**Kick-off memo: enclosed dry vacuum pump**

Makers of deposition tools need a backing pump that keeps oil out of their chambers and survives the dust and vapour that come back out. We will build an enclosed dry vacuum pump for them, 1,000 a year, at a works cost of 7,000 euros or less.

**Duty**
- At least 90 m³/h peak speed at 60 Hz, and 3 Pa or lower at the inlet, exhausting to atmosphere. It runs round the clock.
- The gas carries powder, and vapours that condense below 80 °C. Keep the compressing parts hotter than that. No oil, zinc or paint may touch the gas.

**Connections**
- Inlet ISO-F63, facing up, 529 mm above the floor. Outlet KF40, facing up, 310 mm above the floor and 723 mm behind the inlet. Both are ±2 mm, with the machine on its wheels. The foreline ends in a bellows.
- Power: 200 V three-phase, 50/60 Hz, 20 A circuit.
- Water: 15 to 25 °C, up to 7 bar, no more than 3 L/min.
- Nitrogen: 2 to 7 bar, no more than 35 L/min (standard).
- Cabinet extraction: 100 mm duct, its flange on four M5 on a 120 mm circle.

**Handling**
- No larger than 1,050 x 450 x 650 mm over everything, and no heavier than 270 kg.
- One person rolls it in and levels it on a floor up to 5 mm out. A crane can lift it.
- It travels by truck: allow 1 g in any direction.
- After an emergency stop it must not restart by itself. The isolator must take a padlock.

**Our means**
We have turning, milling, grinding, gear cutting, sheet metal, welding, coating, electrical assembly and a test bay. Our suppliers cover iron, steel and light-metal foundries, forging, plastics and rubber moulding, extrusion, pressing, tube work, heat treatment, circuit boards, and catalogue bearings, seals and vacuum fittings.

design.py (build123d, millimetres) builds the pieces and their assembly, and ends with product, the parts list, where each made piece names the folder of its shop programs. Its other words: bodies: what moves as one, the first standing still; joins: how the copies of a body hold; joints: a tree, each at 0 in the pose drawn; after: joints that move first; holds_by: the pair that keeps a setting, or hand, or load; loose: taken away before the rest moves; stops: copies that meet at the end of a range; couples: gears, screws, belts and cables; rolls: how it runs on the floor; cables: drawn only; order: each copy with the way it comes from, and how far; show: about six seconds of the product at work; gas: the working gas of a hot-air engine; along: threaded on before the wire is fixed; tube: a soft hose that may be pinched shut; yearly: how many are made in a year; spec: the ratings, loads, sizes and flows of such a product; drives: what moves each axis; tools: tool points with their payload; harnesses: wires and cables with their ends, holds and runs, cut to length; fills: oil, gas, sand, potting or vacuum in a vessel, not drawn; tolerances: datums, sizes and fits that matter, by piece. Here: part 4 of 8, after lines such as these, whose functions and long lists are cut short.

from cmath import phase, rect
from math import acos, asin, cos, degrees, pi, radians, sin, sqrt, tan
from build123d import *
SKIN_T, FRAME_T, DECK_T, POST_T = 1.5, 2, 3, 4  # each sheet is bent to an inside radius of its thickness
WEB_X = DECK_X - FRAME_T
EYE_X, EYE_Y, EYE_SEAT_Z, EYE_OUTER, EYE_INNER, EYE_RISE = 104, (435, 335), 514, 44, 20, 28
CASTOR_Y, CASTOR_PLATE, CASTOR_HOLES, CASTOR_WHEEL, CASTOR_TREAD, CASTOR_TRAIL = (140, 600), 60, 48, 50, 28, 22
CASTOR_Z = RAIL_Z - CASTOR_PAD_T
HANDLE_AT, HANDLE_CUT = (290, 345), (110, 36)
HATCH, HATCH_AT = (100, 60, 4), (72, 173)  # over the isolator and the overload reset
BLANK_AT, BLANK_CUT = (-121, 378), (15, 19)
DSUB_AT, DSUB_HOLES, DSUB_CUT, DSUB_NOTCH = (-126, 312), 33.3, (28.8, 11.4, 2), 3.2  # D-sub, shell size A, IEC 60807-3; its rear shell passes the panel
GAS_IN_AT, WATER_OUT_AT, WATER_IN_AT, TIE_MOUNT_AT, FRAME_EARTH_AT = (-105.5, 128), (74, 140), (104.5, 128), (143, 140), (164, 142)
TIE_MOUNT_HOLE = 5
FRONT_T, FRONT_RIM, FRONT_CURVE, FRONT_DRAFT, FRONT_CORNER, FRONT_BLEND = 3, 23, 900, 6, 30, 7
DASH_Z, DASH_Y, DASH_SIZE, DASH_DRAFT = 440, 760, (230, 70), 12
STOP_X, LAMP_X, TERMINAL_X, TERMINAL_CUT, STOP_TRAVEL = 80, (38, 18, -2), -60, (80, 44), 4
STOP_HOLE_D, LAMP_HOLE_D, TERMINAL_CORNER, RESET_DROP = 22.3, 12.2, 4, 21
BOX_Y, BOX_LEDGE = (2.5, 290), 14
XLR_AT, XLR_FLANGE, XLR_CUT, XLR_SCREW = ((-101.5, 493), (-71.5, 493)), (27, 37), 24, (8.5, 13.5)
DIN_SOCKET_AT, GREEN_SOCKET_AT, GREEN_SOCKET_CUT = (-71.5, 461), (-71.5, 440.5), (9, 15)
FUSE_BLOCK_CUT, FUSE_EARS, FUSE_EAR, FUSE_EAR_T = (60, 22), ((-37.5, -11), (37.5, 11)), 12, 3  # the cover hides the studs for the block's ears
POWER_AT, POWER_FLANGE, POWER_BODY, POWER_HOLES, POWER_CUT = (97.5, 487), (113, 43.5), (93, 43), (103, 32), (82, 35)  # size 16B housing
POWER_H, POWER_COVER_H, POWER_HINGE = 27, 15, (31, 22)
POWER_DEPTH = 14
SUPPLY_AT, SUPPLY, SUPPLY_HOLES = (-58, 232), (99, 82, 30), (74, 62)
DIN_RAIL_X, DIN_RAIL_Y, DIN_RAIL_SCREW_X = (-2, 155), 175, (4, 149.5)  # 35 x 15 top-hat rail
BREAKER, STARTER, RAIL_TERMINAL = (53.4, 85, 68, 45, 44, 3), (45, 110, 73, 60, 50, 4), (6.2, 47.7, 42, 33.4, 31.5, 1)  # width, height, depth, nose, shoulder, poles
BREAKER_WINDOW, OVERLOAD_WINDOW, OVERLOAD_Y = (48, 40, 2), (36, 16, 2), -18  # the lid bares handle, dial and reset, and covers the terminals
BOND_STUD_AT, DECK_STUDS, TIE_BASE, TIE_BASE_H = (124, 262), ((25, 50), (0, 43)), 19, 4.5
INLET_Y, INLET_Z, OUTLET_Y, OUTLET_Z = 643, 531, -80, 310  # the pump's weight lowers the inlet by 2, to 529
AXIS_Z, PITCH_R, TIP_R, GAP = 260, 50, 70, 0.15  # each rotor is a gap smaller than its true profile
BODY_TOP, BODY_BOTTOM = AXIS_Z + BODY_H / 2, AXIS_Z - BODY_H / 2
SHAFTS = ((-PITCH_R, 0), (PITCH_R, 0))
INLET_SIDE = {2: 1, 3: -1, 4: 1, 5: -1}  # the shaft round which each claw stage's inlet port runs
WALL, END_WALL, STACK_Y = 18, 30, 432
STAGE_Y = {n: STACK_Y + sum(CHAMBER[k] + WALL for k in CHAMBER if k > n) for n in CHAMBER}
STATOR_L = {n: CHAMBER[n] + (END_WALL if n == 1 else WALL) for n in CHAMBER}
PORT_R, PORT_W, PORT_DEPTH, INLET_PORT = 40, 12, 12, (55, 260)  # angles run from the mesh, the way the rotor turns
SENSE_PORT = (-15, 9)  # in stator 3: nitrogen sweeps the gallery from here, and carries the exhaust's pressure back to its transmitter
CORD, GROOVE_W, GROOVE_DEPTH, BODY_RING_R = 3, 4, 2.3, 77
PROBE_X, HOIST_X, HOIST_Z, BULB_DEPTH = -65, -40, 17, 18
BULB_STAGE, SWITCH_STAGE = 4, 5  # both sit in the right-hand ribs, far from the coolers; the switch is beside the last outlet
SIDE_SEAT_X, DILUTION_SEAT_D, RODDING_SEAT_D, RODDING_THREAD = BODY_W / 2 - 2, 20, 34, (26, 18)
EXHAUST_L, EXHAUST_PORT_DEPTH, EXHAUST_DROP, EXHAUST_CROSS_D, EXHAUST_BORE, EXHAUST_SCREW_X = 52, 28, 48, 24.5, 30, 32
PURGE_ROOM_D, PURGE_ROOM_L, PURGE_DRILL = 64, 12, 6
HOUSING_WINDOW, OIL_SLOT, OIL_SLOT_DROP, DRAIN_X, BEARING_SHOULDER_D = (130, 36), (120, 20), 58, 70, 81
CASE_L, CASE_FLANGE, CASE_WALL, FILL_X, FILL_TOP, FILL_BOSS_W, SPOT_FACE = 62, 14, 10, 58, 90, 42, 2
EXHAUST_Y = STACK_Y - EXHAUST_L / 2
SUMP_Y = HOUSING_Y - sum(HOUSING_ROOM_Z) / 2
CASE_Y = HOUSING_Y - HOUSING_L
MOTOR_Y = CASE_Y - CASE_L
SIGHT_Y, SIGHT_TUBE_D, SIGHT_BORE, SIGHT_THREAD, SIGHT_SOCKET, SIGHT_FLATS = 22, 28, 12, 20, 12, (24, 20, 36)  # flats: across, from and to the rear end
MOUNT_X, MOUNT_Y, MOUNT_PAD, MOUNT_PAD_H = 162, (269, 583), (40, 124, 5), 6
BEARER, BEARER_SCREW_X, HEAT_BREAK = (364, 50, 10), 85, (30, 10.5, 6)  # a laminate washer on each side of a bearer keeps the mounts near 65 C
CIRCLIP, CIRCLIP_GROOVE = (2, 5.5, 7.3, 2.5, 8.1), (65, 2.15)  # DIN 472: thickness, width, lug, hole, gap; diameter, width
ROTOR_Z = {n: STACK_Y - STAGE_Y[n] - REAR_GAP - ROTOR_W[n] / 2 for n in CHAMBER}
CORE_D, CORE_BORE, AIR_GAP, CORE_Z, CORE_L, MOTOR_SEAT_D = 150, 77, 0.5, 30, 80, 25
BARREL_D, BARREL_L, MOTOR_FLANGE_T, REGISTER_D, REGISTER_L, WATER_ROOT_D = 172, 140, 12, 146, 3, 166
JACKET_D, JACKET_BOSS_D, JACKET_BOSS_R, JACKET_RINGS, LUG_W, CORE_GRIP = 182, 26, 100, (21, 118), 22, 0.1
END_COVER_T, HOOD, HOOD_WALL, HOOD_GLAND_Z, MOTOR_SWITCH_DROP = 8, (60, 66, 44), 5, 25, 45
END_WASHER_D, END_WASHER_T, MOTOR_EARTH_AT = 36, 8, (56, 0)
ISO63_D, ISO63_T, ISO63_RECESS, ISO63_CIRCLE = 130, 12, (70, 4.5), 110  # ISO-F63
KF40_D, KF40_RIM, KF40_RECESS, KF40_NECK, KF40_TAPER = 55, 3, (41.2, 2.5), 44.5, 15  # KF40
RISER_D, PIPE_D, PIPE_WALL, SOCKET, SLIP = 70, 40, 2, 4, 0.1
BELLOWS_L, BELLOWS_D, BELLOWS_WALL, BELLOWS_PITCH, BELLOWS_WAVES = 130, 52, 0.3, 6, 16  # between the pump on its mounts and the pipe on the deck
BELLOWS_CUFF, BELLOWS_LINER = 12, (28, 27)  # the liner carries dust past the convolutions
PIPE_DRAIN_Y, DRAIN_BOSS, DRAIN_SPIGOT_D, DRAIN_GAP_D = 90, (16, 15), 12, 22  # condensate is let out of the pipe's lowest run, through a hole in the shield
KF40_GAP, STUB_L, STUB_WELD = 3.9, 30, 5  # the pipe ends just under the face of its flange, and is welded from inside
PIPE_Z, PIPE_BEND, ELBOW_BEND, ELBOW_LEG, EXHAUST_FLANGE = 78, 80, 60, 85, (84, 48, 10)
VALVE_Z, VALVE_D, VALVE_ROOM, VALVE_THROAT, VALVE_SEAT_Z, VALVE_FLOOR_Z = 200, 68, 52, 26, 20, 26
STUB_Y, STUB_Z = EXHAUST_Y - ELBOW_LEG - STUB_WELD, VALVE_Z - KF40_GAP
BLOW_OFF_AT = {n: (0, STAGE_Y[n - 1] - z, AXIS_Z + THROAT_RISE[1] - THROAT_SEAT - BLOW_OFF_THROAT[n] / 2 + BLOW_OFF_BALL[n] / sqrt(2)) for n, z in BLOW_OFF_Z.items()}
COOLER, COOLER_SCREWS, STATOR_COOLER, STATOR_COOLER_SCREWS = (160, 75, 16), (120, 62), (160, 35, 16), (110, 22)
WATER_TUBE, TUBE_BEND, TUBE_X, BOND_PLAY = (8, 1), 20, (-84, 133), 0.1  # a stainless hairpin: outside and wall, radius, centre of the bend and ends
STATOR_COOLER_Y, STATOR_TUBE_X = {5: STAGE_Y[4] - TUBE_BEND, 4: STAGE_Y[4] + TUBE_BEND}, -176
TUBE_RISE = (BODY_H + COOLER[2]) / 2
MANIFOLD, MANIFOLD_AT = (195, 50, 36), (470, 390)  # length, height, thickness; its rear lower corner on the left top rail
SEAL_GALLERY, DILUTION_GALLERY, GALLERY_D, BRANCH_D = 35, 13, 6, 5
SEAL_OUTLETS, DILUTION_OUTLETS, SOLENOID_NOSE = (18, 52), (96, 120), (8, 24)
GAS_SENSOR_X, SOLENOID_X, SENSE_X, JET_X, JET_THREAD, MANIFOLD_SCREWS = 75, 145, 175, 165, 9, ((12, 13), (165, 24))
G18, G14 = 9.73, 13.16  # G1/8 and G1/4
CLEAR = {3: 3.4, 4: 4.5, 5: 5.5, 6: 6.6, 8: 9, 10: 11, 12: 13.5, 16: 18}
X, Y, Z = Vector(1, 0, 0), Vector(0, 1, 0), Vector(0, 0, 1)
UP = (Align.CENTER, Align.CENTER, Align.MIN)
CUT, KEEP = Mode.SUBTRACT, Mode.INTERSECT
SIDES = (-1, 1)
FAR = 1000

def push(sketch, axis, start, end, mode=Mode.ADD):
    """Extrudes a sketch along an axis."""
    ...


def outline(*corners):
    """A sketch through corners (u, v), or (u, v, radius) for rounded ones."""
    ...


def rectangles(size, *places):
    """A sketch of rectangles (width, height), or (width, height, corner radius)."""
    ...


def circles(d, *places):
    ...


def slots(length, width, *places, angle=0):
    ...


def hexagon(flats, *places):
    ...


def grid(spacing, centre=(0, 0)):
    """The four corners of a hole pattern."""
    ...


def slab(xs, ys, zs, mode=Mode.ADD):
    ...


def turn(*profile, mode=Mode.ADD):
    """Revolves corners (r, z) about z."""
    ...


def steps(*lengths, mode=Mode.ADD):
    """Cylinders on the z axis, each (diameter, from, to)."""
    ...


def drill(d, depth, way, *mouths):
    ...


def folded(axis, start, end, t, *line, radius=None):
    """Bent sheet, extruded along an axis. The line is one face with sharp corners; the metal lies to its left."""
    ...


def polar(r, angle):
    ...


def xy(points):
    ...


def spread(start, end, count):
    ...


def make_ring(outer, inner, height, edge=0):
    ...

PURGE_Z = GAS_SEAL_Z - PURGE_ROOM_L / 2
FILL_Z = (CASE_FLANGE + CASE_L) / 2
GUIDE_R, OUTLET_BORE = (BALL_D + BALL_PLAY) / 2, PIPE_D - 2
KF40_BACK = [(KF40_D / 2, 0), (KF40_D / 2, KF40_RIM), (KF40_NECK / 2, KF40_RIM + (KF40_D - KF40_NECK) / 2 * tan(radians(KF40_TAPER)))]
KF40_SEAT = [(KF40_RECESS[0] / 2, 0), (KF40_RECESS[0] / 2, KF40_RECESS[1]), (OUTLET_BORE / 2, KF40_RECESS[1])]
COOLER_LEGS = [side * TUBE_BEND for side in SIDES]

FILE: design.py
def make_lip_seal(d, outer, width):
    r, room = d / 2, (outer - d) / 2
    case = [(0.93, 0), (1, 0.1), (1, 0.9), (0.93, 1), (0.76, 1), (0.72, 0.95), (0.72, 0.28)]
    lip = [(0.3, 0.28), (0.25, 0.42), (0.3, 0.56), (0.3, 0.76), (0.36, 0.8), (0.36, 0.88), (0.3, 0.95), (0.23, 0.95), (0, 0.72), (0.205, 0.28), (0.22, 0)]
    with BuildPart() as seal:
        turn(*[(r + a * room, b * width) for a, b in case], *[(r + a * width, b * width) for a, b in lip])
    return seal.part


def make_bore_circlip():
    (thick, width, lug, hole, gap), r = CIRCLIP, CIRCLIP_GROOVE[0] / 2
    with BuildPart() as clip:
        push(circles(2 * r) - circles(2 * r - 1.6 * width, (0, -0.2 * width)), "z", 0, thick)
        push(circles(2 * r) & rectangles((gap + 4 * hole, 2 * lug, 1), (0, -r)), "z", 0, thick)
        push(circles(hole, *[(side * (gap / 2 + hole), lug - hole - r) for side in SIDES]), "z", 0, thick, CUT)
        slab((-gap / 2, gap / 2), (-FAR, 0), (0, thick), CUT)
    return clip.part


def make_o_ring(bore, cord=CORD):
    with BuildPart() as ring:
        Torus((bore + cord) / 2, cord / 2)
    return ring.part


def make_oval_ring(length, width):
    with BuildPart() as ring:
        sweep(Plane.YZ * circles(CORD, (width / 2, 0)), slots(length, width).wire())
    return ring.part


def make_screw_plug(d, length, collar, thick, key):
    with BuildPart() as plug:
        steps((d, -length, 0), (collar, 0, thick))
        push(hexagon(key), "z", thick - 0.75 * key, thick, CUT)
    return plug.part


def make_sight_glass():
    with BuildPart() as glass:
        push(hexagon(26), "z", 0, 9)
        steps((20, -10, 0))
        steps((SIGHT_BORE, -10, 4), (19, 7, 9), mode=CUT)
    return glass.part


def make_ball(d):
    with BuildPart() as ball:
        Sphere(d / 2)
    return ball.part


def make_bellows():
    """A weld end downstream; upstream a KF40 flange, which carries the liner."""
    root, crest, wall, pitch = PIPE_D / 2, BELLOWS_D / 2, BELLOWS_WALL, BELLOWS_PITCH
    neck, tight, wide = BELLOWS_CUFF + BELLOWS_WAVES * pitch, pitch / 4 - wall, pitch / 4
    outer = [(root, 0), (root, (pitch - 2 * wall) / 4, tight), (crest, (pitch - 2 * wall) / 4, wide)]
    inner = [(crest - wall, (pitch + 2 * wall) / 4, tight), (root - wall, (pitch + 2 * wall) / 4, wide), (root - wall, 0)]
    with BuildPart() as wave:
        turn(*inner, *outer, *[(r, pitch - z, *radius) for r, z, *radius in (*inner, *outer)[::-1]])
    with BuildPart() as bellows:
        add(make_ring(PIPE_D, PIPE_D - 2 * PIPE_WALL, BELLOWS_CUFF))
        with Locations(*[(0, 0, BELLOWS_CUFF + k * pitch) for k in range(BELLOWS_WAVES)]):
            add(wave.part)
        (liner, bore), mouth = (d / 2 for d in BELLOWS_LINER), BELLOWS_L - BELLOWS_CUFF
        turn(*[(r, BELLOWS_L - z) for r, z in (*KF40_SEAT[::-1], *KF40_BACK)], (KF40_NECK / 2, mouth), (root, mouth), (root, neck), (OUTLET_BORE / 2, neck),
             (OUTLET_BORE / 2, mouth), (liner, neck), (liner, BELLOWS_CUFF / 2), (bore, BELLOWS_CUFF / 2), (bore, neck), (OUTLET_BORE / 2, mouth + 1))
    return bellows.part


def make_eye_bolt():
    wire = (EYE_OUTER - EYE_INNER) / 2
    with BuildPart() as bolt:
        turn((0, -18), (5, -18), (6, -17), (6, 0), (14, 0), (14, 8), (4, 15), (0, 15))
        with Locations((0, 0, EYE_RISE)):
            Torus((EYE_OUTER - wire) / 2, wire / 2, rotation=(90, 0, 0))
    return bolt.part


CASTOR_AXLE = (CASTOR_TRAIL, CASTOR_WHEEL / 2 - CASTOR_Z)


def make_castor_plate():
    with BuildPart() as plate:
        push(rectangles((CASTOR_PLATE, CASTOR_PLATE, 5)), "z", -3, 0)
        push(circles(6.4, *grid((CASTOR_HOLES, CASTOR_HOLES))), "z", -3, 0, CUT)
        steps((40, -7, -3), (10, -15, -7), (16, -16.5, -14.2))  # race and king pin
    return plate.part


def make_castor_fork():
    leg, (y, z) = CASTOR_TREAD / 2 + 4, CASTOR_AXLE
    with BuildPart() as fork:
        folded("y", -20, y + 10, 3, (leg, z - 10), (leg, -11), (-leg, -11), (-leg, z - 10), radius=2)
        push(outline((-20, -11), (-20, -20), (y - 4, z - 10, 8), (y + 10, z - 10, 8), (y + 10, z + 6), (20, -11)), "x", -leg, leg, KEEP)
        steps((42, -11, -7.1))
        steps((10.2, -15, 0), mode=CUT)
        push(circles(8, CASTOR_AXLE), "x", -leg, leg)
        for side in SIDES:
            push(hexagon(13, CASTOR_AXLE), "x", side * leg, side * (leg + 5))
    return fork.part


def make_castor_wheel():
    half = CASTOR_TREAD / 2
    with BuildPart() as wheel:
        push(circles(CASTOR_WHEEL, CASTOR_AXLE), "x", -half, half)
        fillet(wheel.edges().filter_by(GeomType.CIRCLE), 3)
        push(circles(18, CASTOR_AXLE), "x", -half - 0.8, half + 0.8)
        push(circles(8.2, CASTOR_AXLE), "x", -CASTOR_TREAD, CASTOR_TREAD, CUT)
    return wheel.part


BARB, BARB_RAMP, LATCH_T, SNAP_PLAY = 0.5, 3, 0.8, 0.1


def snap_in(cut, depth, sheet, latch_w):
    """The body behind a flange, for this cut-out, with a sprung latch at each end whose barb stands behind the sheet."""
    edge, root = (cut[0] - SNAP_PLAY) / 2, max(1.5 - depth, -12)
    push(rectangles((2 * edge, cut[1] - SNAP_PLAY, *cut[2:])), "z", -depth, 0)
    for side in SIDES:
        slab((side * edge, side * (edge - LATCH_T - BARB - 2 * SNAP_PLAY)), (-latch_w / 2 - 1, latch_w / 2 + 1), (root, 0), CUT)
        latch = [(0, root), (0, -sheet - BARB_RAMP), (BARB, -sheet - 0.5), (BARB, -sheet), (0, -sheet), (0, -0.5), (-LATCH_T, -0.5), (-LATCH_T, root)]
        push(outline(*[(side * (edge + out), z) for out, z in latch]), "y", -latch_w / 2, latch_w / 2)


def make_side_handle():
    width, height = HANDLE_CUT
    with BuildPart() as handle:
        push(rectangles((width + 10, height + 10, 6)), "z", 0, 1.5)
        snap_in((*HANDLE_CUT, 4), 20, SKIN_T, 16)
        push(rectangles((width - 7, height - 4, 3)), "z", -18, 1.5, CUT)
    return handle.part


def make_blanking_plug():
    with BuildPart() as plug:
        push(rectangles((BLANK_CUT[0] + 2.5, BLANK_CUT[1] + 2.5, 1)), "z", 0, 1)
        snap_in(BLANK_CUT, 9, SKIN_T, 8)
    return plug.part


def make_tie_mount():
    r, tip = (TIE_MOUNT_HOLE - SNAP_PLAY) / 2, -FRAME_T - BARB_RAMP
    with BuildPart() as mount:
        turn((0, tip), (r - BARB, tip), (r + BARB, -FRAME_T - 0.5), (r + BARB, -FRAME_T), (r, -FRAME_T), (r, 0), (5, 0), (5, 4), (0, 4))
        push(outline((-4, 2), (4, 2), (1.5, 14, 1), (-1.5, 14, 1)), "z", 0, 3)
        steps((2 * (r - LATCH_T), tip, 0), mode=CUT)
        for size in ((FAR, 1.2), (1.2, FAR)):  # four barbed fingers
            push(rectangles(size), "z", tip, 0, CUT)
    return mount.part


def make_tie_base():
    with BuildPart() as base:
        push(rectangles((TIE_BASE, TIE_BASE, 2)), "z", 0, 1.5)
        push(rectangles((9, 9, 1)), "z", 1.5, TIE_BASE_H)
        for axis in "xy":
            push(rectangles((4, 1.6), (0, 2.3)), axis, -TIE_BASE, TIE_BASE, CUT)
    return base.part


def make_outlet_cap():
    r = KF40_D / 2 + 0.15
    with BuildPart() as cap:
        turn((0, 0), (r, 0), (r, -5), (r + 1.2, -5), (r + 1.2, 1.2, 1), (0, 1.2))
    return cap.part


def make_inlet_cap():
    with BuildPart() as cap:
        steps((ISO63_D, 0, 1.5), (ISO63_RECESS[0] - 0.3, -4, 0))
        steps((ISO63_RECESS[0] - 3, -4, 0), mode=CUT)
        push(outline((-55, 0.5), (-83, 30), (-93, 30), (-93, 25), (-88, 25), (-64, 0.5)), "y", -6, 6)  # pull tab
    return cap.part


def make_hatch_cap():
    length, width, corner = HATCH
    with BuildPart() as cap:
        push(rectangles((length + 8, width + 8, corner + 4)), "z", 0, 1.2)
        push(rectangles((length - SNAP_PLAY, width - SNAP_PLAY, corner)) - rectangles((length - 2.5, width - 2.5, corner - 1)), "z", -4, 0)
    return cap.part


# Bought fittings, valves and sensors

PUSH_IN = {6: (G18, 6, 13, 12.8, 14, 21, 4.2), 8: (G14, 7, 16, 15, 15.5, 23.5, 5.6)}  # thread, its length, flats, body, height, reach, bore
COLLAR_L, RESTRICTOR_L = 2.5, 12


def make_metal_elbow(tube):
    thread, length, flats, body, height, reach, bore = PUSH_IN[tube]
    with BuildPart() as elbow:
        steps((thread, -length, 0), (body - 1, 0, height))
        push(hexagon(flats), "z", 0, 5)
        push(circles(body, (0, height)), "x", -body / 2, reach)
        steps((bore, -length, height), mode=CUT)
        push(circles(tube, (0, height)), "x", -tube / 2 - 0.5, reach, CUT)
    return elbow.part


def make_push_in_straight(tube, extra=0):
    thread, length, flats, body, _, reach, bore = PUSH_IN[tube]
    with BuildPart() as fitting:
        steps((thread, -length, 0), (body - 1, 0, reach + extra - COLLAR_L))
        push(hexagon(flats), "z", 0, 5 + extra)
        steps((bore, -length, reach), (tube, extra + COLLAR_L, FAR), mode=CUT)
    return fitting.part


UNION_FLATS, UNION_REACH, UNION_STOP, UNION_NUT_L, UNION_BORE = 14, 28, 13, 12, 6  # compression fittings for 8 mm tube
THERMOSTAT_BODY, THERMOSTAT_HEAD, BULB_H = 22, (26, 62), 12


def union(*ways):
    """The arms of a compression fitting, each with its nut, drawn closed on the tube."""
    with BuildPart() as arm:
        steps((UNION_FLATS - 2, 0, UNION_REACH))
        push(hexagon(UNION_FLATS), "z", UNION_REACH - UNION_NUT_L, UNION_REACH)
    add([at((0, 0, 0), way) * arm.part for way in ways])
    add(Solid.make_sphere(WATER_TUBE[0] / 2), mode=CUT)
    for way in ways:
        drill(UNION_BORE, UNION_STOP, way, (0, 0, 0))
        drill(WATER_TUBE[0], UNION_REACH, way, way * UNION_STOP)


def make_union_elbow(way):
    with BuildPart() as elbow:
        Box(UNION_FLATS, UNION_FLATS, UNION_FLATS)
        union(-X, way)
    return elbow.part


def make_standpipe_fitting(*ways):
    """An elbow or a tee, one end of which is a plain standpipe that goes into the fitting on the next tube."""
    standpipe = 2 * TUBE_BEND - UNION_STOP
    with BuildPart() as fitting:
        Box(UNION_FLATS, UNION_FLATS, UNION_FLATS)
        push(circles(WATER_TUBE[0]), "y", -standpipe, 0)
        union(*ways)
        drill(UNION_BORE, standpipe, -Y, (0, 0, 0))
    return fitting.part


def make_thermostatic_valve():
    """Water comes in at the top. It leaves by the bypass, opposite the head, until the bulb is hot, and then by the side; the sum of both is never throttled."""
    with BuildPart() as valve:
        Box(THERMOSTAT_BODY, THERMOSTAT_BODY, THERMOSTAT_BODY)
        push(circles(THERMOSTAT_HEAD[0]), "y", -THERMOSTAT_HEAD[1], -THERMOSTAT_BODY / 2)
        fillet(valve.faces().sort_by(Axis.Y)[0].edges(), 3)
        union(-X, Y, Z)
    return valve.part


def make_valve_bulb():
    with BuildPart() as bulb:
        steps((PURGE_DRILL - SLIP, 1 - BULB_DEPTH, 0), (G18, -6, 0), (6, 0, BULB_H))
        push(hexagon(13), "z", 0, 6)
    return bulb.part


def make_sense_jet():
    with BuildPart() as jet:
        steps((5, -8, 0), (7, 0, 3))
        steps((2.5, -8, -1), (0.25, -1, 3), mode=CUT)
        push(hexagon(3), "z", 0.5, 3, CUT)
    return jet.part


def water_bulkhead():
    steps((20, -16, 0))
    push(hexagon(24), "z", 0, 7)


def make_water_socket():
    with BuildPart() as coupling:
        water_bulkhead()
        steps((23, 7, 30), (28, 40, 68))
        push(hexagon(24), "z", 28, 40)
        steps((G14, -16, -6), (8, -16, 68), (14, 48, 68), mode=CUT)
    return coupling.part


def make_water_plug():
    with BuildPart() as coupling:
        water_bulkhead()
        steps((18, 7, 10), (14, 18, 48))
        push(hexagon(22), "z", 10, 19)
        steps((G14, -16, -6), (8, -16, 48), mode=CUT)
    return coupling.part


def make_socket_dust_cap():
    with BuildPart() as cap:
        turn((13.96, 56), (15.5, 56), (15.5, 82, 6), (7, 94, 4), (6, 113, 4), (0, 113), (0, 68), (13.96, 68))
    return cap.part


def make_plug_dust_cap():
    with BuildPart() as cap:
        turn((6.96, 19), (13, 19), (13, 58, 6), (6.5, 69, 4), (6, 85, 4), (0, 85), (0, 48), (6.96, 48))
    return cap.part


GAS_COUPLING_L, GAS_COUPLING_TAIL = 52, 22


def make_gas_coupling():
    with BuildPart() as coupling:
        steps((12, -12, 0), (11, -GAS_COUPLING_TAIL, -12), (12, 0, 20), (19, 20, 42), (14, 42, GAS_COUPLING_L))
        for start, end in ((0, 5), (7, 16), (42, 49)):
            push(hexagon(15), "z", start, end)
        steps((4.5, -GAS_COUPLING_TAIL, GAS_COUPLING_L), (8, -GAS_COUPLING_TAIL, -6), (G18, GAS_COUPLING_L - 8, GAS_COUPLING_L), mode=CUT)
    return coupling.part


INLINE_L, TRANSMITTER_H, PROBE_H, SWITCH_H = 48, 52, 24, 20
SOLENOID_COIL, FLOW_SENSOR, FLOW_SWITCH = (30, 24, 3), (26, 20, 26), (24, 14, 28)


def make_inline_unit(width, head_d, head_h):
    """A valve or sensor that screws into a G1/4 port and has the same port at its other end."""
    with BuildPart() as unit:
        push(rectangles((width, width, 3)), "z", 0, INLINE_L)
        steps((G14, -9, 0))
        push(circles(head_d, (0, INLINE_L / 2)), "y", 0, head_h)
        steps((6, -9, INLINE_L), (G14, INLINE_L - 11, INLINE_L), mode=CUT)
    return unit.part


def make_pressure_transmitter():
    with BuildPart() as sensor:
        steps((G14, -12, 0), (21.8, 0, 40), (12, 40, TRANSMITTER_H))
        push(hexagon(22), "z", 0, 9)
    return sensor.part


def make_solenoid_valve():
    with BuildPart() as valve:
        steps((SOLENOID_NOSE[0], -SOLENOID_NOSE[1], 0), (G14, -10, 0), (10, 0, 44))
        push(hexagon(19), "z", 0, 6)
        push(rectangles(SOLENOID_COIL), "z", 8, 38)
    return valve.part


def make_temperature_probe():
    with BuildPart() as probe:
        steps((8, -12, 0), (7, 0, PROBE_H))
        push(hexagon(13), "z", 0, 6)
    return probe.part


def make_thermal_switch():
    with BuildPart() as switch:
        steps((4, -5, 0), (15, 0, 12))
        push(hexagon(17), "z", 0, 4)
        push(rectangles((0.8, 6.3), (-5, 0), (5, 0)), "z", 12, SWITCH_H)
    return switch.part


# Bought electrical parts

FUSE_DEPTH, XLR_DEPTH, ROUND_DEPTH, NETWORK_DEPTH, FUSE_BLOCK_DEPTH, DSUB_DEPTH = 30, 22, 14, 12, 28, 8  # behind the panel's face
STOP_DEPTH, LAMP_DEPTH, KEYPAD_DEPTH, SUPPLY_PITCH = 42, 24, 24, 9.5


def make_gland(cable):
    """Its seal is drawn closed on the cable."""
    with BuildPart() as gland:
        turn((0, -8), (10, -8), (10, 0), (11, 0), (11, 27, 4), (0, 27))
        for start, end in ((0, 6.5), (11, 20)):
            push(hexagon(25), "z", start, end)
        steps((11, -8, 14), (cable, 14, 27), mode=CUT)
    return gland.part


def make_fuse_holder():
    with BuildPart() as holder:
        turn((0, -FUSE_DEPTH), (5, -FUSE_DEPTH), (5, -10), (6, -10), (6, 0), (7.7, 0), (7.7, 3, 1), (5.5, 3), (5.5, 5, 0.6), (0, 5))
        push(rectangles((1.2, 8)), "z", 3.5, 5, CUT)
    return holder.part


XLR_T, XLR_HOLES = 2.5, [(side * XLR_SCREW[0], -side * XLR_SCREW[1]) for side in SIDES]
XLR_FRAME_T = 3


def make_xlr_socket():
    with BuildPart() as socket:
        push(rectangles((*XLR_FLANGE, 2)), "z", 0, XLR_T)
        steps((XLR_CUT - 0.4, -XLR_DEPTH, 0))
        push(circles(19.2) - circles(15.6), "z", -12, XLR_T, CUT)
        push(circles(1.8, *xy(polar(4.6, a) for a in spread(180, 360, 5))), "z", -8, XLR_T, CUT)
        push(circles(3.2, *XLR_HOLES), "z", 0, XLR_T, CUT)
        push(slots(10, 4.5, (0, 14.5)), "z", XLR_T, 7)  # latch
    return socket.part


def make_socket_frame():
    with BuildPart() as frame:
        push(rectangles((*XLR_FLANGE, 2)) - circles(XLR_CUT), "z", 0, XLR_FRAME_T)
        push(circles(3, *XLR_HOLES), "z", 0, XLR_FRAME_T, CUT)
    return frame.part


def make_link_plug():
    with BuildPart() as plug:
        turn((8.2, -10), (9.6, -10), (9.6, XLR_T), (10.2, XLR_T), (10.2, 22, 2), (6, 32), (5, 42, 1), (2.5, 42), (2.5, 34), (0, 34), (0, XLR_T + 0.5), (8.2, XLR_T + 0.5))
    return plug.part


def make_round_socket():
    with BuildPart() as socket:
        steps((12, -ROUND_DEPTH, 0), (16, 0, 3))
        push(circles(13) - circles(10), "z", 0.5, 3, CUT)
        push(circles(1.6, (0, 0), *xy(polar(3.3, a) for a in spread(135, 405, 5))), "z", -4, 3, CUT)
    return socket.part


def make_network_socket():
    with BuildPart() as socket:
        push(rectangles((11.5, 20)), "z", 0, 1.5)
        snap_in(GREEN_SOCKET_CUT, NETWORK_DEPTH, SKIN_T, 6)
        push(rectangles((8, 10), (0, -3.5)), "z", 0.5, 1.5, CUT)
    return socket.part

def make_fuse_block():
    with BuildPart() as block:
        push(rectangles((FUSE_BLOCK_CUT[0] - 0.5, FUSE_BLOCK_CUT[1] - 0.5)), "z", -SKIN_T, 0)
        push(rectangles((FUSE_EAR, FUSE_EAR, 1), *FUSE_EARS), "z", -SKIN_T - FUSE_EAR_T, -SKIN_T)
        push(circles(CLEAR[3], *FUSE_EARS), "z", -FAR, 0, CUT)
        push(rectangles((FUSE_BLOCK_CUT[0] + 4, FUSE_BLOCK_CUT[1] + 4)), "z", -FUSE_BLOCK_DEPTH, -SKIN_T)
        push(rectangles((6, 16), *[(9.5 * (k - 2.5), 0) for k in range(6)]), "z", -3, 0, CUT)
    return block.part


def make_d_socket():
    def shell(inset):
        return outline(*[(x - inset * x / abs(x), y - inset * y / abs(y), 2.5 - inset) for x, y in ((-13.5, 4.7), (-11.8, -4.7), (11.8, -4.7), (13.5, 4.7))])

    with BuildPart() as socket:
        push(rectangles((39.2, 12.5, 1)), "z", 0, 1)
        push(outline((-14.2, 5.35, 2.5), (-12.3, -5.35, 2.5), (12.3, -5.35, 2.5), (14.2, 5.35, 2.5)), "z", -DSUB_DEPTH, 0)  # rear shell, 27.5 x 10.7
        push(shell(0), "z", 1, 7)
        push(shell(0.6), "z", 1, 7, CUT)
        push(circles(1, *[(2.77 * (k - 3.5), 1.42) for k in range(8)], *[(2.77 * (k - 3), -1.42) for k in range(7)]), "z", 1, 6)
        push(circles(3.1, *[(side * DSUB_HOLES / 2, 0) for side in SIDES]), "z", 0, 1, CUT)
    return socket.part


def make_jack_screw():
    with BuildPart() as screw:
        push(hexagon(4.75), "z", 0, 5)
        steps((3, -5, 0))
        steps((2.4, 1, 5), mode=CUT)
    return screw.part


def make_power_inlet():
    (rise, out), edge = POWER_HINGE, POWER_BODY[1] / 2
    with BuildPart() as inlet:
        push(rectangles((*POWER_FLANGE, 4)), "z", 0, 4)
        push(rectangles((*POWER_BODY, 6)), "z", 4, POWER_H)
        push(rectangles((POWER_CUT[0] - 3, POWER_CUT[1] - 1, 3)), "z", -POWER_DEPTH, 0)
        push(rectangles((*POWER_CUT, 3)), "z", 12, POWER_H, CUT)
        push(circles(4, *[(x, y) for x in (-22, 0, 22) for y in (-8, 8)]), "z", 12, POWER_H - 2)
        push(circles(CLEAR[4], *grid(POWER_HOLES)), "z", 0, 4, CUT)
        slab((-9, 9), (edge, rise + 7), (out - 10, out - 6))  # the open cover stops on this bridge
        for side in SIDES:
            push(outline((edge, out - 10), (rise + 7, out - 10), (rise + 7, out + 5, 4), (edge + 1, out + 5), (edge, out + 4)), "x", side * 6.2, side * 9)
        push(circles(3, POWER_HINGE), "x", -11, 11)
    return inlet.part


def make_power_inlet_cover():
    (rise, out), (length, width), top = POWER_HINGE, POWER_BODY, POWER_H + POWER_COVER_H
    with BuildPart() as cover:
        push(rectangles((length, width, 6)), "z", POWER_H, top)
        fillet(cover.faces().sort_by(Axis.Z)[-1].edges(), 3)
        push(rectangles((length - 6, width - 6, 3)), "z", POWER_H, top - 3, CUT)
        for side in SIDES:  # pegs for the locking lever
            for d, reach in ((7, 3), (3.5, 9)):
                push(circles(d, (0, POWER_H + 5)), "x", side * (length / 2 - 1), side * (length / 2 + reach))
        slab((-9.5, 9.5), (-width / 2 - 3, 3 - width / 2), (top - 5, top))  # finger tab
        push(outline((width / 2 - 2, top - 3), (rise + 6, top - 5, 3), (rise + 6, out - 4, 3.5), (rise - 4, out - 4, 3.5), (rise - 4, POWER_H + 3),
                     (width / 2 - 2, POWER_H + 3)), "x", -6, 6)
        push(circles(3.2, POWER_HINGE), "x", -6, 6, CUT)
    return cover.part


DIN_H, DIN_BACK, CLAMP_LEVEL = 15, 9.5, 0.55
TOGGLE_Z, TOGGLE_THROW, TOGGLE_DRUM, TOGGLE_W = BREAKER[2] + DIN_H - DIN_BACK - 3, 92, 12, 44  # the breaker's handle


def make_din_rail():
    half = [(12.5, 1), (12.5, DIN_H), (17.5, DIN_H), (17.5, DIN_H - 1), (13.5, DIN_H - 1), (13.5, 0)]
    with BuildPart() as rail:
        push(outline(*half, *[(-y, z) for y, z in half[::-1]]), "x", *DIN_RAIL_X)
        push(circles(CLEAR[4], *[(x, 0) for x in DIN_RAIL_SCREW_X]), "z", 0, 1, CUT)
    return rail.part


def make_rail_device(width, height, depth, nose, shoulder, poles=0):
    face = DIN_H - DIN_BACK
    with BuildPart() as device:
        Box(width, height, shoulder + face, align=UP)
        Box(width, nose, depth + face, align=UP)
        Box(width, 32, face, align=UP, mode=CUT)
        slab((-width, width), (-17.6, 17.6), (face - 1.2, face), CUT)
        if poles:
            mouths = [((k + 0.5) * width / poles - width / 2, side * height / 2) for k in range(poles) for side in SIDES]
            push(rectangles((width / poles / 2, 16), *mouths), "z", CLAMP_LEVEL * shoulder + face - 4, CLAMP_LEVEL * shoulder + face + 4, CUT)
            drill(min(6.5, 0.6 * width), 5, -Z, *[(x, y * (height + nose) / (2 * height), shoulder + face) for x, y in mouths])  # wells of the clamp screws
    return device.part


def make_circuit_breaker():
    with BuildPart() as breaker:
        add(make_rail_device(*BREAKER))
        push(circles(TOGGLE_DRUM + 0.2, (0, TOGGLE_Z)), "x", -TOGGLE_W / 2 - 0.1, TOGGLE_W / 2 + 0.1, CUT)
    return breaker.part


def make_breaker_handle():
    with BuildPart() as handle:
        push(circles(TOGGLE_DRUM) + slots(12, 3, (0, 7), angle=90), "x", -TOGGLE_W / 2, TOGGLE_W / 2)
    return handle.part


def make_motor_starter():
    front = STARTER[2] + DIN_H - DIN_BACK
    with BuildPart() as starter:
        add(make_rail_device(*STARTER))
        push(circles(11, (-9, OVERLOAD_Y)) + rectangles((8, 8, 1), (10, OVERLOAD_Y)), "z", front, front + 2)  # the overload relay's dial and reset
        push(rectangles((22, 9), (0, 12)), "z", front - 2, front, CUT)  # the contactor's window
    return starter.part


def make_power_supply():
    length, width, height = SUPPLY
    with BuildPart() as supply:
        Box(length, width, height, align=UP)
        slab((length / 2 - 17, length), (-width, width), (height / 3, height), CUT)
        push(rectangles((12, 8), *[(length / 2 - 8, SUPPLY_PITCH * k) for k in range(-2, 3)]), "z", height / 3, 0.7 * height)
        push(circles(5, *[(9 * i - 8.5, 9 * j) for i in range(-3, 4) for j in range(-3, 4)]), "z", height - 1, height, CUT)
        push(circles(3, *grid(SUPPLY_HOLES)), "z", 0, 4, CUT)
    return supply.part


def make_stop_switch():
    with BuildPart() as switch:
        steps((30, 0, 6), (22, -14, 0), (20, -STOP_DEPTH, -14))
        steps((12.2, -8, 6), (16.2, -8 - STOP_TRAVEL, -6), mode=CUT)
    return switch.part


def make_stop_button():
    with BuildPart() as button:
        turn((0, -8), (8, -8), (8, -6), (6, -6), (6, 14), (20, 18), (20, 27, 4), (0, 30))
    return button.part


def make_lamp():
    with BuildPart() as lamp:
        turn((0, -LAMP_DEPTH), (5, -LAMP_DEPTH), (5, -12), (6, -12), (6, 0), (7, 0), (7, 4, 3), (0, 4))
    return lamp.part


def make_reset_button():
    """A piezo switch: its face does not move."""
    with BuildPart() as button:
        turn((0, -LAMP_DEPTH), (5, -LAMP_DEPTH), (5, -12), (6, -12), (6, 0), (8, 0), (8, 2.5, 1), (5, 2.5), (4, 1.5), (0, 1.5))
    return button.part


def make_keypad():
    width, height = TERMINAL_CUT
    with BuildPart() as keypad:
        push(rectangles((width + 8, height + 8, 4)), "z", 0, 4)
        snap_in((*TERMINAL_CUT, TERMINAL_CORNER), KEYPAD_DEPTH, FRONT_T, 16)
        push(rectangles((width - 10, 18), (0, 9)), "z", 3, 4, CUT)
        push(rectangles((12.6, 6)), "z", -KEYPAD_DEPTH, 5.5 - KEYPAD_DEPTH, CUT)  # socket for JST XH, 4 poles
        push(rectangles((12, 9, 2), *[(18 * (k - 1.5), -13) for k in range(4)]), "z", 4, 5)
    return keypad.part


# Catalogue units

RUBBER_BUFFER_D = 40  # diameter
RUBBER_BUFFER_H = 30  # height over the plates, without studs
RUBBER_BUFFER_THREAD = 8  # thread, major diameter
RUBBER_BUFFER_PLATE = 2  # thickness of the plates
RUBBER_BUFFER_LOW_STUD = [23]  # stud below the lower plate, none in kind C
RUBBER_BUFFER_LOW_NUT = []  # depth of the tapped hole in the lower plate, none in kinds A and B
RUBBER_BUFFER_TOP_STUD = []  # stud above the upper plate, none in kinds B and C
RUBBER_BUFFER_TOP_NUT = [8]  # depth of the tapped hole in the upper plate, none in kind A


def rubber_buffer_plate(studs, nuts):
    low = (Align.CENTER, Align.CENTER, Align.MIN)
    with BuildPart() as plate:
        Cylinder(RUBBER_BUFFER_D / 2 - 0.3, RUBBER_BUFFER_PLATE, align=low)
        for length in studs:
            with Locations((0, 0, -length)):
                Cylinder(RUBBER_BUFFER_THREAD / 2, length + 0.1, align=low)
            chamfer(plate.faces().sort_by(Axis.Z)[0].edges(), 0.12 * RUBBER_BUFFER_THREAD)
        for depth in nuts:  # a closed bush, riveted in the plate and buried in the rubber
            Cylinder(0.78 * RUBBER_BUFFER_THREAD, depth + 1, align=low)
            Cylinder(RUBBER_BUFFER_THREAD / 2, depth, align=low, mode=Mode.SUBTRACT)
    return plate.part


def make_rubber_buffer_lower_plate():
    return rubber_buffer_plate(RUBBER_BUFFER_LOW_STUD, RUBBER_BUFFER_LOW_NUT)


def make_rubber_buffer_body():
    with BuildPart() as rubber:
        with Locations((0, 0, RUBBER_BUFFER_H / 2)):
            Cylinder(RUBBER_BUFFER_D / 2, RUBBER_BUFFER_H - 2 * RUBBER_BUFFER_PLATE)
        for depth in RUBBER_BUFFER_LOW_NUT:
            Cylinder(0.78 * RUBBER_BUFFER_THREAD + 0.02, 2 * depth + 2.04, mode=Mode.SUBTRACT)
        for depth in RUBBER_BUFFER_TOP_NUT:
            with Locations((0, 0, RUBBER_BUFFER_H)):
                Cylinder(0.78 * RUBBER_BUFFER_THREAD + 0.02, 2 * depth + 2.04, mode=Mode.SUBTRACT)
    return rubber.part


def make_rubber_buffer_upper_plate():
    with BuildPart() as plate:
        with Locations(Location((0, 0, RUBBER_BUFFER_H), (180, 0, 0))):
            add(rubber_buffer_plate(RUBBER_BUFFER_TOP_STUD, RUBBER_BUFFER_TOP_NUT))
    return plate.part


PARALLEL_KEY_B = 8  # width
PARALLEL_KEY_H = 7  # height
PARALLEL_KEY_L = 20  # length over the round ends
PARALLEL_KEY_CHAMFER = 0.3  # chamfer of the long edges


def make_parallel_key():
    with BuildPart() as key:
        with BuildSketch():
            SlotOverall(PARALLEL_KEY_L, PARALLEL_KEY_B)
        extrude(amount=PARALLEL_KEY_H)
        chamfer(key.faces().sort_by(Axis.Z)[0].edges() + key.faces().sort_by(Axis.Z)[-1].edges(), PARALLEL_KEY_CHAMFER)
    return key.part


PUSH_IN_ELBOW_TUBE = 6  # tube outside diameter
PUSH_IN_ELBOW_D = 9.73  # thread diameter, major
PUSH_IN_ELBOW_PITCH = 0.907  # thread pitch
PUSH_IN_ELBOW_LT = 6  # thread length
PUSH_IN_ELBOW_HEX = 13  # width across flats
PUSH_IN_ELBOW_HEX_H = 5  # height of the hexagon
PUSH_IN_ELBOW_BODY = 12.8  # body diameter
PUSH_IN_ELBOW_AXIS_H = 14.0  # height of the tube's axis over the seat
PUSH_IN_ELBOW_REACH = 21  # from the thread's axis to the collar's end
PUSH_IN_ELBOW_COLLAR = 2.5  # height of the release collar over the body
PUSH_IN_ELBOW_INSERT = 17  # depth that the tube goes in, from the collar's end
PUSH_IN_ELBOW_ORIFICE = 4.2  # narrowest bore


def make_push_in_elbow_stud():
    with BuildPart() as stud:
        with BuildSketch():
            RegularPolygon(PUSH_IN_ELBOW_HEX / 2, 6, major_radius=False)
        extrude(amount=PUSH_IN_ELBOW_HEX_H)
        Cylinder(PUSH_IN_ELBOW_D / 2, PUSH_IN_ELBOW_LT, align=(Align.CENTER, Align.CENTER, Align.MAX))
        chamfer(stud.faces().sort_by(Axis.Z)[0].edges(), PUSH_IN_ELBOW_PITCH * 0.6)
        Cylinder(PUSH_IN_ELBOW_ORIFICE / 2 + 1, PUSH_IN_ELBOW_HEX_H + 4, align=(Align.CENTER, Align.CENTER, Align.MIN))  # the body swivels on this
        Cylinder(PUSH_IN_ELBOW_ORIFICE / 2, 80, mode=Mode.SUBTRACT)
    return stud.part


def make_push_in_elbow_body():
    up, out = (Align.CENTER, Align.CENTER, Align.MIN), (0, 90, 0)
    with BuildPart() as body:
        with Locations((0, 0, PUSH_IN_ELBOW_HEX_H + 0.1)):
            Cylinder(PUSH_IN_ELBOW_BODY / 2, PUSH_IN_ELBOW_AXIS_H - PUSH_IN_ELBOW_HEX_H - 0.1, align=up)
        with Locations(Location((0, 0, PUSH_IN_ELBOW_AXIS_H), out)):
            Cylinder(PUSH_IN_ELBOW_BODY / 2, PUSH_IN_ELBOW_REACH - PUSH_IN_ELBOW_COLLAR, align=up)
            Sphere(PUSH_IN_ELBOW_BODY / 2)
        chamfer(body.faces().sort_by(Axis.X)[-1].edges(), 0.6)
        with Locations((0, 0, PUSH_IN_ELBOW_HEX_H)):
            Cylinder(PUSH_IN_ELBOW_ORIFICE / 2 + 1.05, 4.1, align=up, mode=Mode.SUBTRACT)
            Cylinder(PUSH_IN_ELBOW_ORIFICE / 2, PUSH_IN_ELBOW_AXIS_H - PUSH_IN_ELBOW_HEX_H, align=up, mode=Mode.SUBTRACT)
        with Locations(Location((0, 0, PUSH_IN_ELBOW_AXIS_H), out)):
            Cylinder(PUSH_IN_ELBOW_ORIFICE / 2, PUSH_IN_ELBOW_REACH, align=up, mode=Mode.SUBTRACT)
        with Locations(Location((PUSH_IN_ELBOW_REACH - PUSH_IN_ELBOW_INSERT, 0, PUSH_IN_ELBOW_AXIS_H), out)):
            Cylinder(PUSH_IN_ELBOW_TUBE / 2 + 0.1, PUSH_IN_ELBOW_INSERT, align=up, mode=Mode.SUBTRACT)  # the tube stops here
        with Locations(Location((PUSH_IN_ELBOW_REACH - PUSH_IN_ELBOW_COLLAR - 6, 0, PUSH_IN_ELBOW_AXIS_H), out)):
            Cylinder(PUSH_IN_ELBOW_TUBE / 2 + 1, 6, align=up, mode=Mode.SUBTRACT)  # room for the collar's sleeve
    return body.part


def make_push_in_elbow_collar():
    up, out, x = (Align.CENTER, Align.CENTER, Align.MIN), (0, 90, 0), PUSH_IN_ELBOW_REACH - PUSH_IN_ELBOW_COLLAR
    with BuildPart() as collar:
        with Locations(Location((x - 4.5, 0, PUSH_IN_ELBOW_AXIS_H), out)):
            Cylinder(PUSH_IN_ELBOW_TUBE / 2 + 0.95, 4.5 + PUSH_IN_ELBOW_COLLAR, align=up)
        with Locations(Location((x + 1.1, 0, PUSH_IN_ELBOW_AXIS_H), out)):
            Cylinder(PUSH_IN_ELBOW_TUBE / 2 + 2, PUSH_IN_ELBOW_COLLAR - 1.1, align=up)
        chamfer(collar.faces().sort_by(Axis.X)[-1].edges(), 0.3)
        with Locations(Location((x, 0, PUSH_IN_ELBOW_AXIS_H), out)):
            Cylinder(PUSH_IN_ELBOW_TUBE / 2 + 0.1, 20, mode=Mode.SUBTRACT)
    return collar.part


HEXAGON_STANDOFF_M = 3  # thread, major diameter
HEXAGON_STANDOFF_L = 50  # length
HEXAGON_STANDOFF_AF = 5.5  # width across flats
HEXAGON_STANDOFF_DEPTH = 8  # thread depth from each end; half of L where it runs right through


def make_hexagon_standoff():
    up = (Align.CENTER, Align.CENTER, Align.MIN)
    with BuildPart() as standoff:
        Cylinder(0.59 * HEXAGON_STANDOFF_AF, HEXAGON_STANDOFF_L, align=up)
        chamfer(standoff.edges().filter_by(GeomType.CIRCLE), 0.08 * HEXAGON_STANDOFF_AF)  # turned ends, which cut the hexagon's corners
        with BuildSketch():
            RegularPolygon(HEXAGON_STANDOFF_AF / 2, 6, major_radius=False, rotation=30)
        extrude(amount=HEXAGON_STANDOFF_L, mode=Mode.INTERSECT)
        with Locations((0, 0, 0), (0, 0, HEXAGON_STANDOFF_L - HEXAGON_STANDOFF_DEPTH)):
            Cylinder(HEXAGON_STANDOFF_M / 2, HEXAGON_STANDOFF_DEPTH, align=up, mode=Mode.SUBTRACT)  # threads, at their major diameter
    return standoff.part


RUBBER_GROMMET_HOLE = 20  # hole in the panel
RUBBER_GROMMET_T = 1.5  # panel thickness
RUBBER_GROMMET_BORE = 15  # bore, for the cable
RUBBER_GROMMET_OD = 25  # flange diameter
RUBBER_GROMMET_F = 2  # flange thickness, each side
RUBBER_GROMMET_H = 5.5  # height over all
RUBBER_GROMMET_SKIN = 0  # skin that closes the bore at the outer face, 0 if open


def make_rubber_grommet():
    with BuildPart() as grommet:
        with Locations((0, 0, RUBBER_GROMMET_F / 2), (0, 0, -RUBBER_GROMMET_T - RUBBER_GROMMET_F / 2)):
            Cylinder(RUBBER_GROMMET_OD / 2, RUBBER_GROMMET_F)
        fillet(grommet.edges(), 0.4 * RUBBER_GROMMET_F)
        with Locations((0, 0, -RUBBER_GROMMET_T / 2)):
            Cylinder(RUBBER_GROMMET_HOLE / 2, RUBBER_GROMMET_T)  # the groove that the panel sits in
        with Locations((0, 0, RUBBER_GROMMET_F - RUBBER_GROMMET_SKIN)):
            Cylinder(RUBBER_GROMMET_BORE / 2, RUBBER_GROMMET_H - RUBBER_GROMMET_SKIN, align=(Align.CENTER, Align.CENTER, Align.MAX), mode=Mode.SUBTRACT)
        rims = grommet.edges().filter_by(GeomType.CIRCLE).filter_by(lambda e: abs(e.radius - RUBBER_GROMMET_BORE / 2) < 0.01).sort_by(Axis.Z)
        fillet(rims[:1] if RUBBER_GROMMET_SKIN else rims, 0.2 * RUBBER_GROMMET_F)
    return grommet.part


KF_CLAMP_FD = KF40_D  # flanges' outside diameter
KF_CLAMP_BORE = 47  # clear bore round the tubes
KF_CLAMP_OD = 70  # ring's outside diameter
KF_CLAMP_H = 16  # height
KF_CLAMP_BOLT = 6  # swing bolt
CENTRING_RING = (41, 40, 8)  # lips' outside diameter, bore, height over both lips
CENTRING_SEAL = (42, 5.6)  # O-ring's inside diameter, and the width of its 5 mm cord as it is squeezed


def make_kf_clamp_clamp():
    wide = lambda r: 4.97 + 0.268 * (KF_CLAMP_FD / 2 - r)  # half the groove's width
    with BuildPart() as clamp:
        Cylinder(KF_CLAMP_OD / 2, KF_CLAMP_H)
        with Locations((KF_CLAMP_OD / 2 + 3, 0, 0)):
            Box(22, 18, KF_CLAMP_H)  # lugs
        with Locations((-KF_CLAMP_OD / 2 - 4, 0, 0)):
            Cylinder(6, KF_CLAMP_H)  # hinge
            Box(10, 8, KF_CLAMP_H)
        with BuildSketch(Plane.XZ):
            Polygon((0, -wide(KF_CLAMP_BORE / 2)), (KF_CLAMP_BORE / 2, -wide(KF_CLAMP_BORE / 2)), (KF_CLAMP_FD / 2 + 1, -wide(KF_CLAMP_FD / 2 + 1)), (KF_CLAMP_FD / 2 + 1, wide(KF_CLAMP_FD / 2 + 1)), (KF_CLAMP_BORE / 2, wide(KF_CLAMP_BORE / 2)), (0, wide(KF_CLAMP_BORE / 2)), align=None)
        revolve(axis=Axis.Z, mode=Mode.SUBTRACT)
        Cylinder(KF_CLAMP_BORE / 2, KF_CLAMP_H, mode=Mode.SUBTRACT)
        with Locations((KF_CLAMP_OD / 2 + 3, 0, 0)):
            Box(30, 2, KF_CLAMP_H, mode=Mode.SUBTRACT)  # gap between the halves
        with Locations(Location((KF_CLAMP_OD / 2 + 8, 0, 0), (90, 0, 0))):
            Cylinder(KF_CLAMP_BOLT / 2 + 0.2, 20, mode=Mode.SUBTRACT)
    return clamp.part


def make_kf_clamp_bolt():
    with BuildPart() as bolt:
        with Locations(Location((KF_CLAMP_OD / 2 + 8, -6, 0), (90, 0, 0))):
            Cylinder(KF_CLAMP_BOLT / 2, 38)
        with Locations(Location((KF_CLAMP_OD / 2 + 8, 11, 0), (90, 0, 0))):
            Cylinder(5, 4)  # eye
        with Locations(Location((KF_CLAMP_OD / 2 + 8, -13, 0), (90, 0, 0))):
            Cylinder(5.5, 8)  # wing nut
        with Locations((KF_CLAMP_OD / 2 + 8, -18, 0)):
            Box(3, 10, 26)
    return bolt.part


def make_centring_ring():
    lip, bore, height = CENTRING_RING
    with BuildPart() as ring:
        Cylinder(lip / 2, height)
        Cylinder(CENTRING_SEAL[0] / 2, KF40_GAP)
        Cylinder(bore / 2, height, mode=CUT)
    return ring.part


def make_centring_seal():
    with BuildPart() as seal:
        with BuildSketch(Plane.XZ), Locations((sum(CENTRING_SEAL) / 2, 0)):
            RectangleRounded(CENTRING_SEAL[1], KF40_GAP, 0.4 * KF40_GAP)
        revolve(axis=Axis.Z)
    return seal.part


def make_weld_stub():
    with BuildPart() as stub:
        turn(*KF40_BACK, (KF40_NECK / 2, STUB_L), (PIPE_D / 2, STUB_L), (PIPE_D / 2, KF40_RECESS[1]), *KF40_SEAT[1::-1])
    return stub.part


# Places

def at(point, way=Z, across=None):
    """Puts a piece's origin on the point and its z along the way."""
    return Location(Plane(point, across or (Y if way.X else X), way))


def rear(place, y=0):
    return at((place[0], y, place[1]), -Y)


def inside(place, y):
    return at((place[0], y, place[1]), Y)


def pump(y, x=0, up=0):
    return at((x, y, AXIS_Z + up), -Y)


def on_shaft(side, station=0):
    """The drive shaft's keys point up and the driven shaft's down."""
    return pump(STACK_Y - station, side * PITCH_R) * Rot(0, 0, 90 + 90 * side)


def claw(stage, side):
    """Every other stage is turned over."""
    return on_shaft(side, ROTOR_Z[stage]) * Rot(0, 90 + 90 * INLET_SIDE[stage], 0)


def dash(x, out=0):
    return at((x, DASH_Y + out, DASH_Z), Y, -X)


OVER = Rot(180, 0, 0)
MOTOR = pump(MOTOR_Y, -PITCH_R)
MOTOR_LEADS = MOTOR * Rot(0, 0, -90)
MOTOR_END = MOTOR_LEADS * Pos(0, 0, BARREL_L)
GAS = at((-WEB_X, *MANIFOLD_AT), X, Y)
GAS_SUPPLY = rear(GAS_IN_AT, SKIN_T - GAS_COUPLING_L) * Rot(0, 0, 180)
GAS_FEED = GAS * at((0, SEAL_GALLERY, MANIFOLD[2] / 2), -X, Z)
STATOR_COOLERS = [at((0, y, z), way) for z, way in ((BODY_TOP, Z), (BODY_BOTTOM, -Z)) for y in STATOR_COOLER_Y.values()]
COOLERS = [(Pos(0, SUMP_Y, BODY_TOP), COOLER_SCREWS), *((place, STATOR_COOLER_SCREWS) for place in STATOR_COOLERS)]
TUBE_ENDS = [Pos(TUBE_X[1] + UNION_STOP, y, AXIS_Z + TUBE_RISE) for y in (*(SUMP_Y + leg for leg in COOLER_LEGS), *STATOR_COOLER_Y.values())]
COOLER_ELBOWS, THERMOSTAT, BYPASS_TEE = (TUBE_ENDS[0] * Rot(90, 0, 0), TUBE_ENDS[1]), *TUBE_ENDS[2:]
LOWER_ELBOWS = [place * Pos(0, 0, -2 * TUBE_RISE) for place in TUBE_ENDS[2:]]
BULB, STATOR_SWITCH = (at((SIDE_SEAT_X, STAGE_Y[n] + STATOR_L[n] / 2, AXIS_Z), X) for n in (BULB_STAGE, SWITCH_STAGE))
BEARER_SCREWS = [(side * BEARER_SCREW_X, y) for y in MOUNT_Y for side in SIDES]
WATER_RETURN = at((WATER_OUT_AT[0], SKIN_T + 16, WATER_OUT_AT[1]), Y, -X)
WATER_FITTINGS = (inside(WATER_IN_AT, SKIN_T + 16), WATER_RETURN * Pos(0, 0, INLINE_L))
JACKET_ELBOWS = [MOTOR * at((0, side * JACKET_BOSS_R, CORE_Z + CORE_L / 2), side * Y) for side in SIDES]
REGULATOR_INLET = GAS_FEED * Pos(0, 0, 2 * INLINE_L)
RESTRICTORS = [*(GAS * Pos(u, SEAL_GALLERY, MANIFOLD[2]) for u in SEAL_OUTLETS), *(GAS * at((u, 0, MANIFOLD[2] / 2), -Y) for u in DILUTION_OUTLETS)]
SEAL_PURGES = [Pos(x, STACK_Y - PURGE_Z, BODY_TOP) for x, _ in SHAFTS]
SENSE_FITTINGS = (GAS * Pos(SENSE_X, SEAL_GALLERY, MANIFOLD[2]), Pos(SENSE_PORT[0], STAGE_Y[2] - SENSE_PORT[1], BODY_TOP))
VENT_FILTER, VENT_VALVE = Pos(0, SUMP_Y, BODY_TOP + COOLER[2]), Pos(0, EXHAUST_Y, BODY_TOP)
DILUTIONS = [at((-SIDE_SEAT_X, STAGE_Y[n] + STATOR_L[n] - PORT_DEPTH, AXIS_Z), -X, aim) for n, aim in ((5, Y + Z), (3, Y + 2 * Z))]
RING_SUNK = GROOVE_DEPTH - CORD / 2
FACE_Y, FACE_IN_Y, SERVICE_IN_Y, NOSE_END_Y = BOX_Y[0], BOX_Y[0] + SKIN_T, SKIN_T + FRAME_T, STAGE_Y[1] + STATOR_L[1]
OIL_PLUGS = [Pos(FILL_X, CASE_Y - FILL_Z, AXIS_Z + FILL_TOP), at((DRAIN_X, SUMP_Y, BODY_BOTTOM), -Z)]
RODDING, BLOW_OFFS = at((SIDE_SEAT_X, EXHAUST_Y, AXIS_Z - EXHAUST_DROP), X), {n: Pos(x, y, BODY_TOP) for n, (x, y, _) in BLOW_OFF_AT.items()}
SOLENOID, PURGE_TRANSMITTER, EXHAUST_TRANSMITTER = (GAS * at((u, MANIFOLD[1], MANIFOLD[2] / 2), Y) for u in (SOLENOID_X, GAS_SENSOR_X, SENSE_X))
STATOR_PROBE = Pos(PROBE_X, STAGE_Y[3] + STATOR_L[3] / 2, BODY_TOP)
VALVE_CLAMP, BELLOWS_CLAMP = Pos(0, OUTLET_Y, VALVE_Z - KF40_GAP / 2) * Rot(0, 0, 90), at((0, STUB_Y - KF40_GAP / 2, PIPE_Z), -Y, Z - X)
PIPE_DRAIN, RESET = Pos(0, PIPE_DRAIN_Y, PIPE_Z - PIPE_D / 2), Pos(0, 0, -RESET_DROP) * dash(LAMP_X[1])
MOTOR_SWITCH = MOTOR_END * Pos(0, -MOTOR_SWITCH_DROP, END_COVER_T)
MOTOR_EARTH = MOTOR_END * Pos(*MOTOR_EARTH_AT, END_COVER_T)
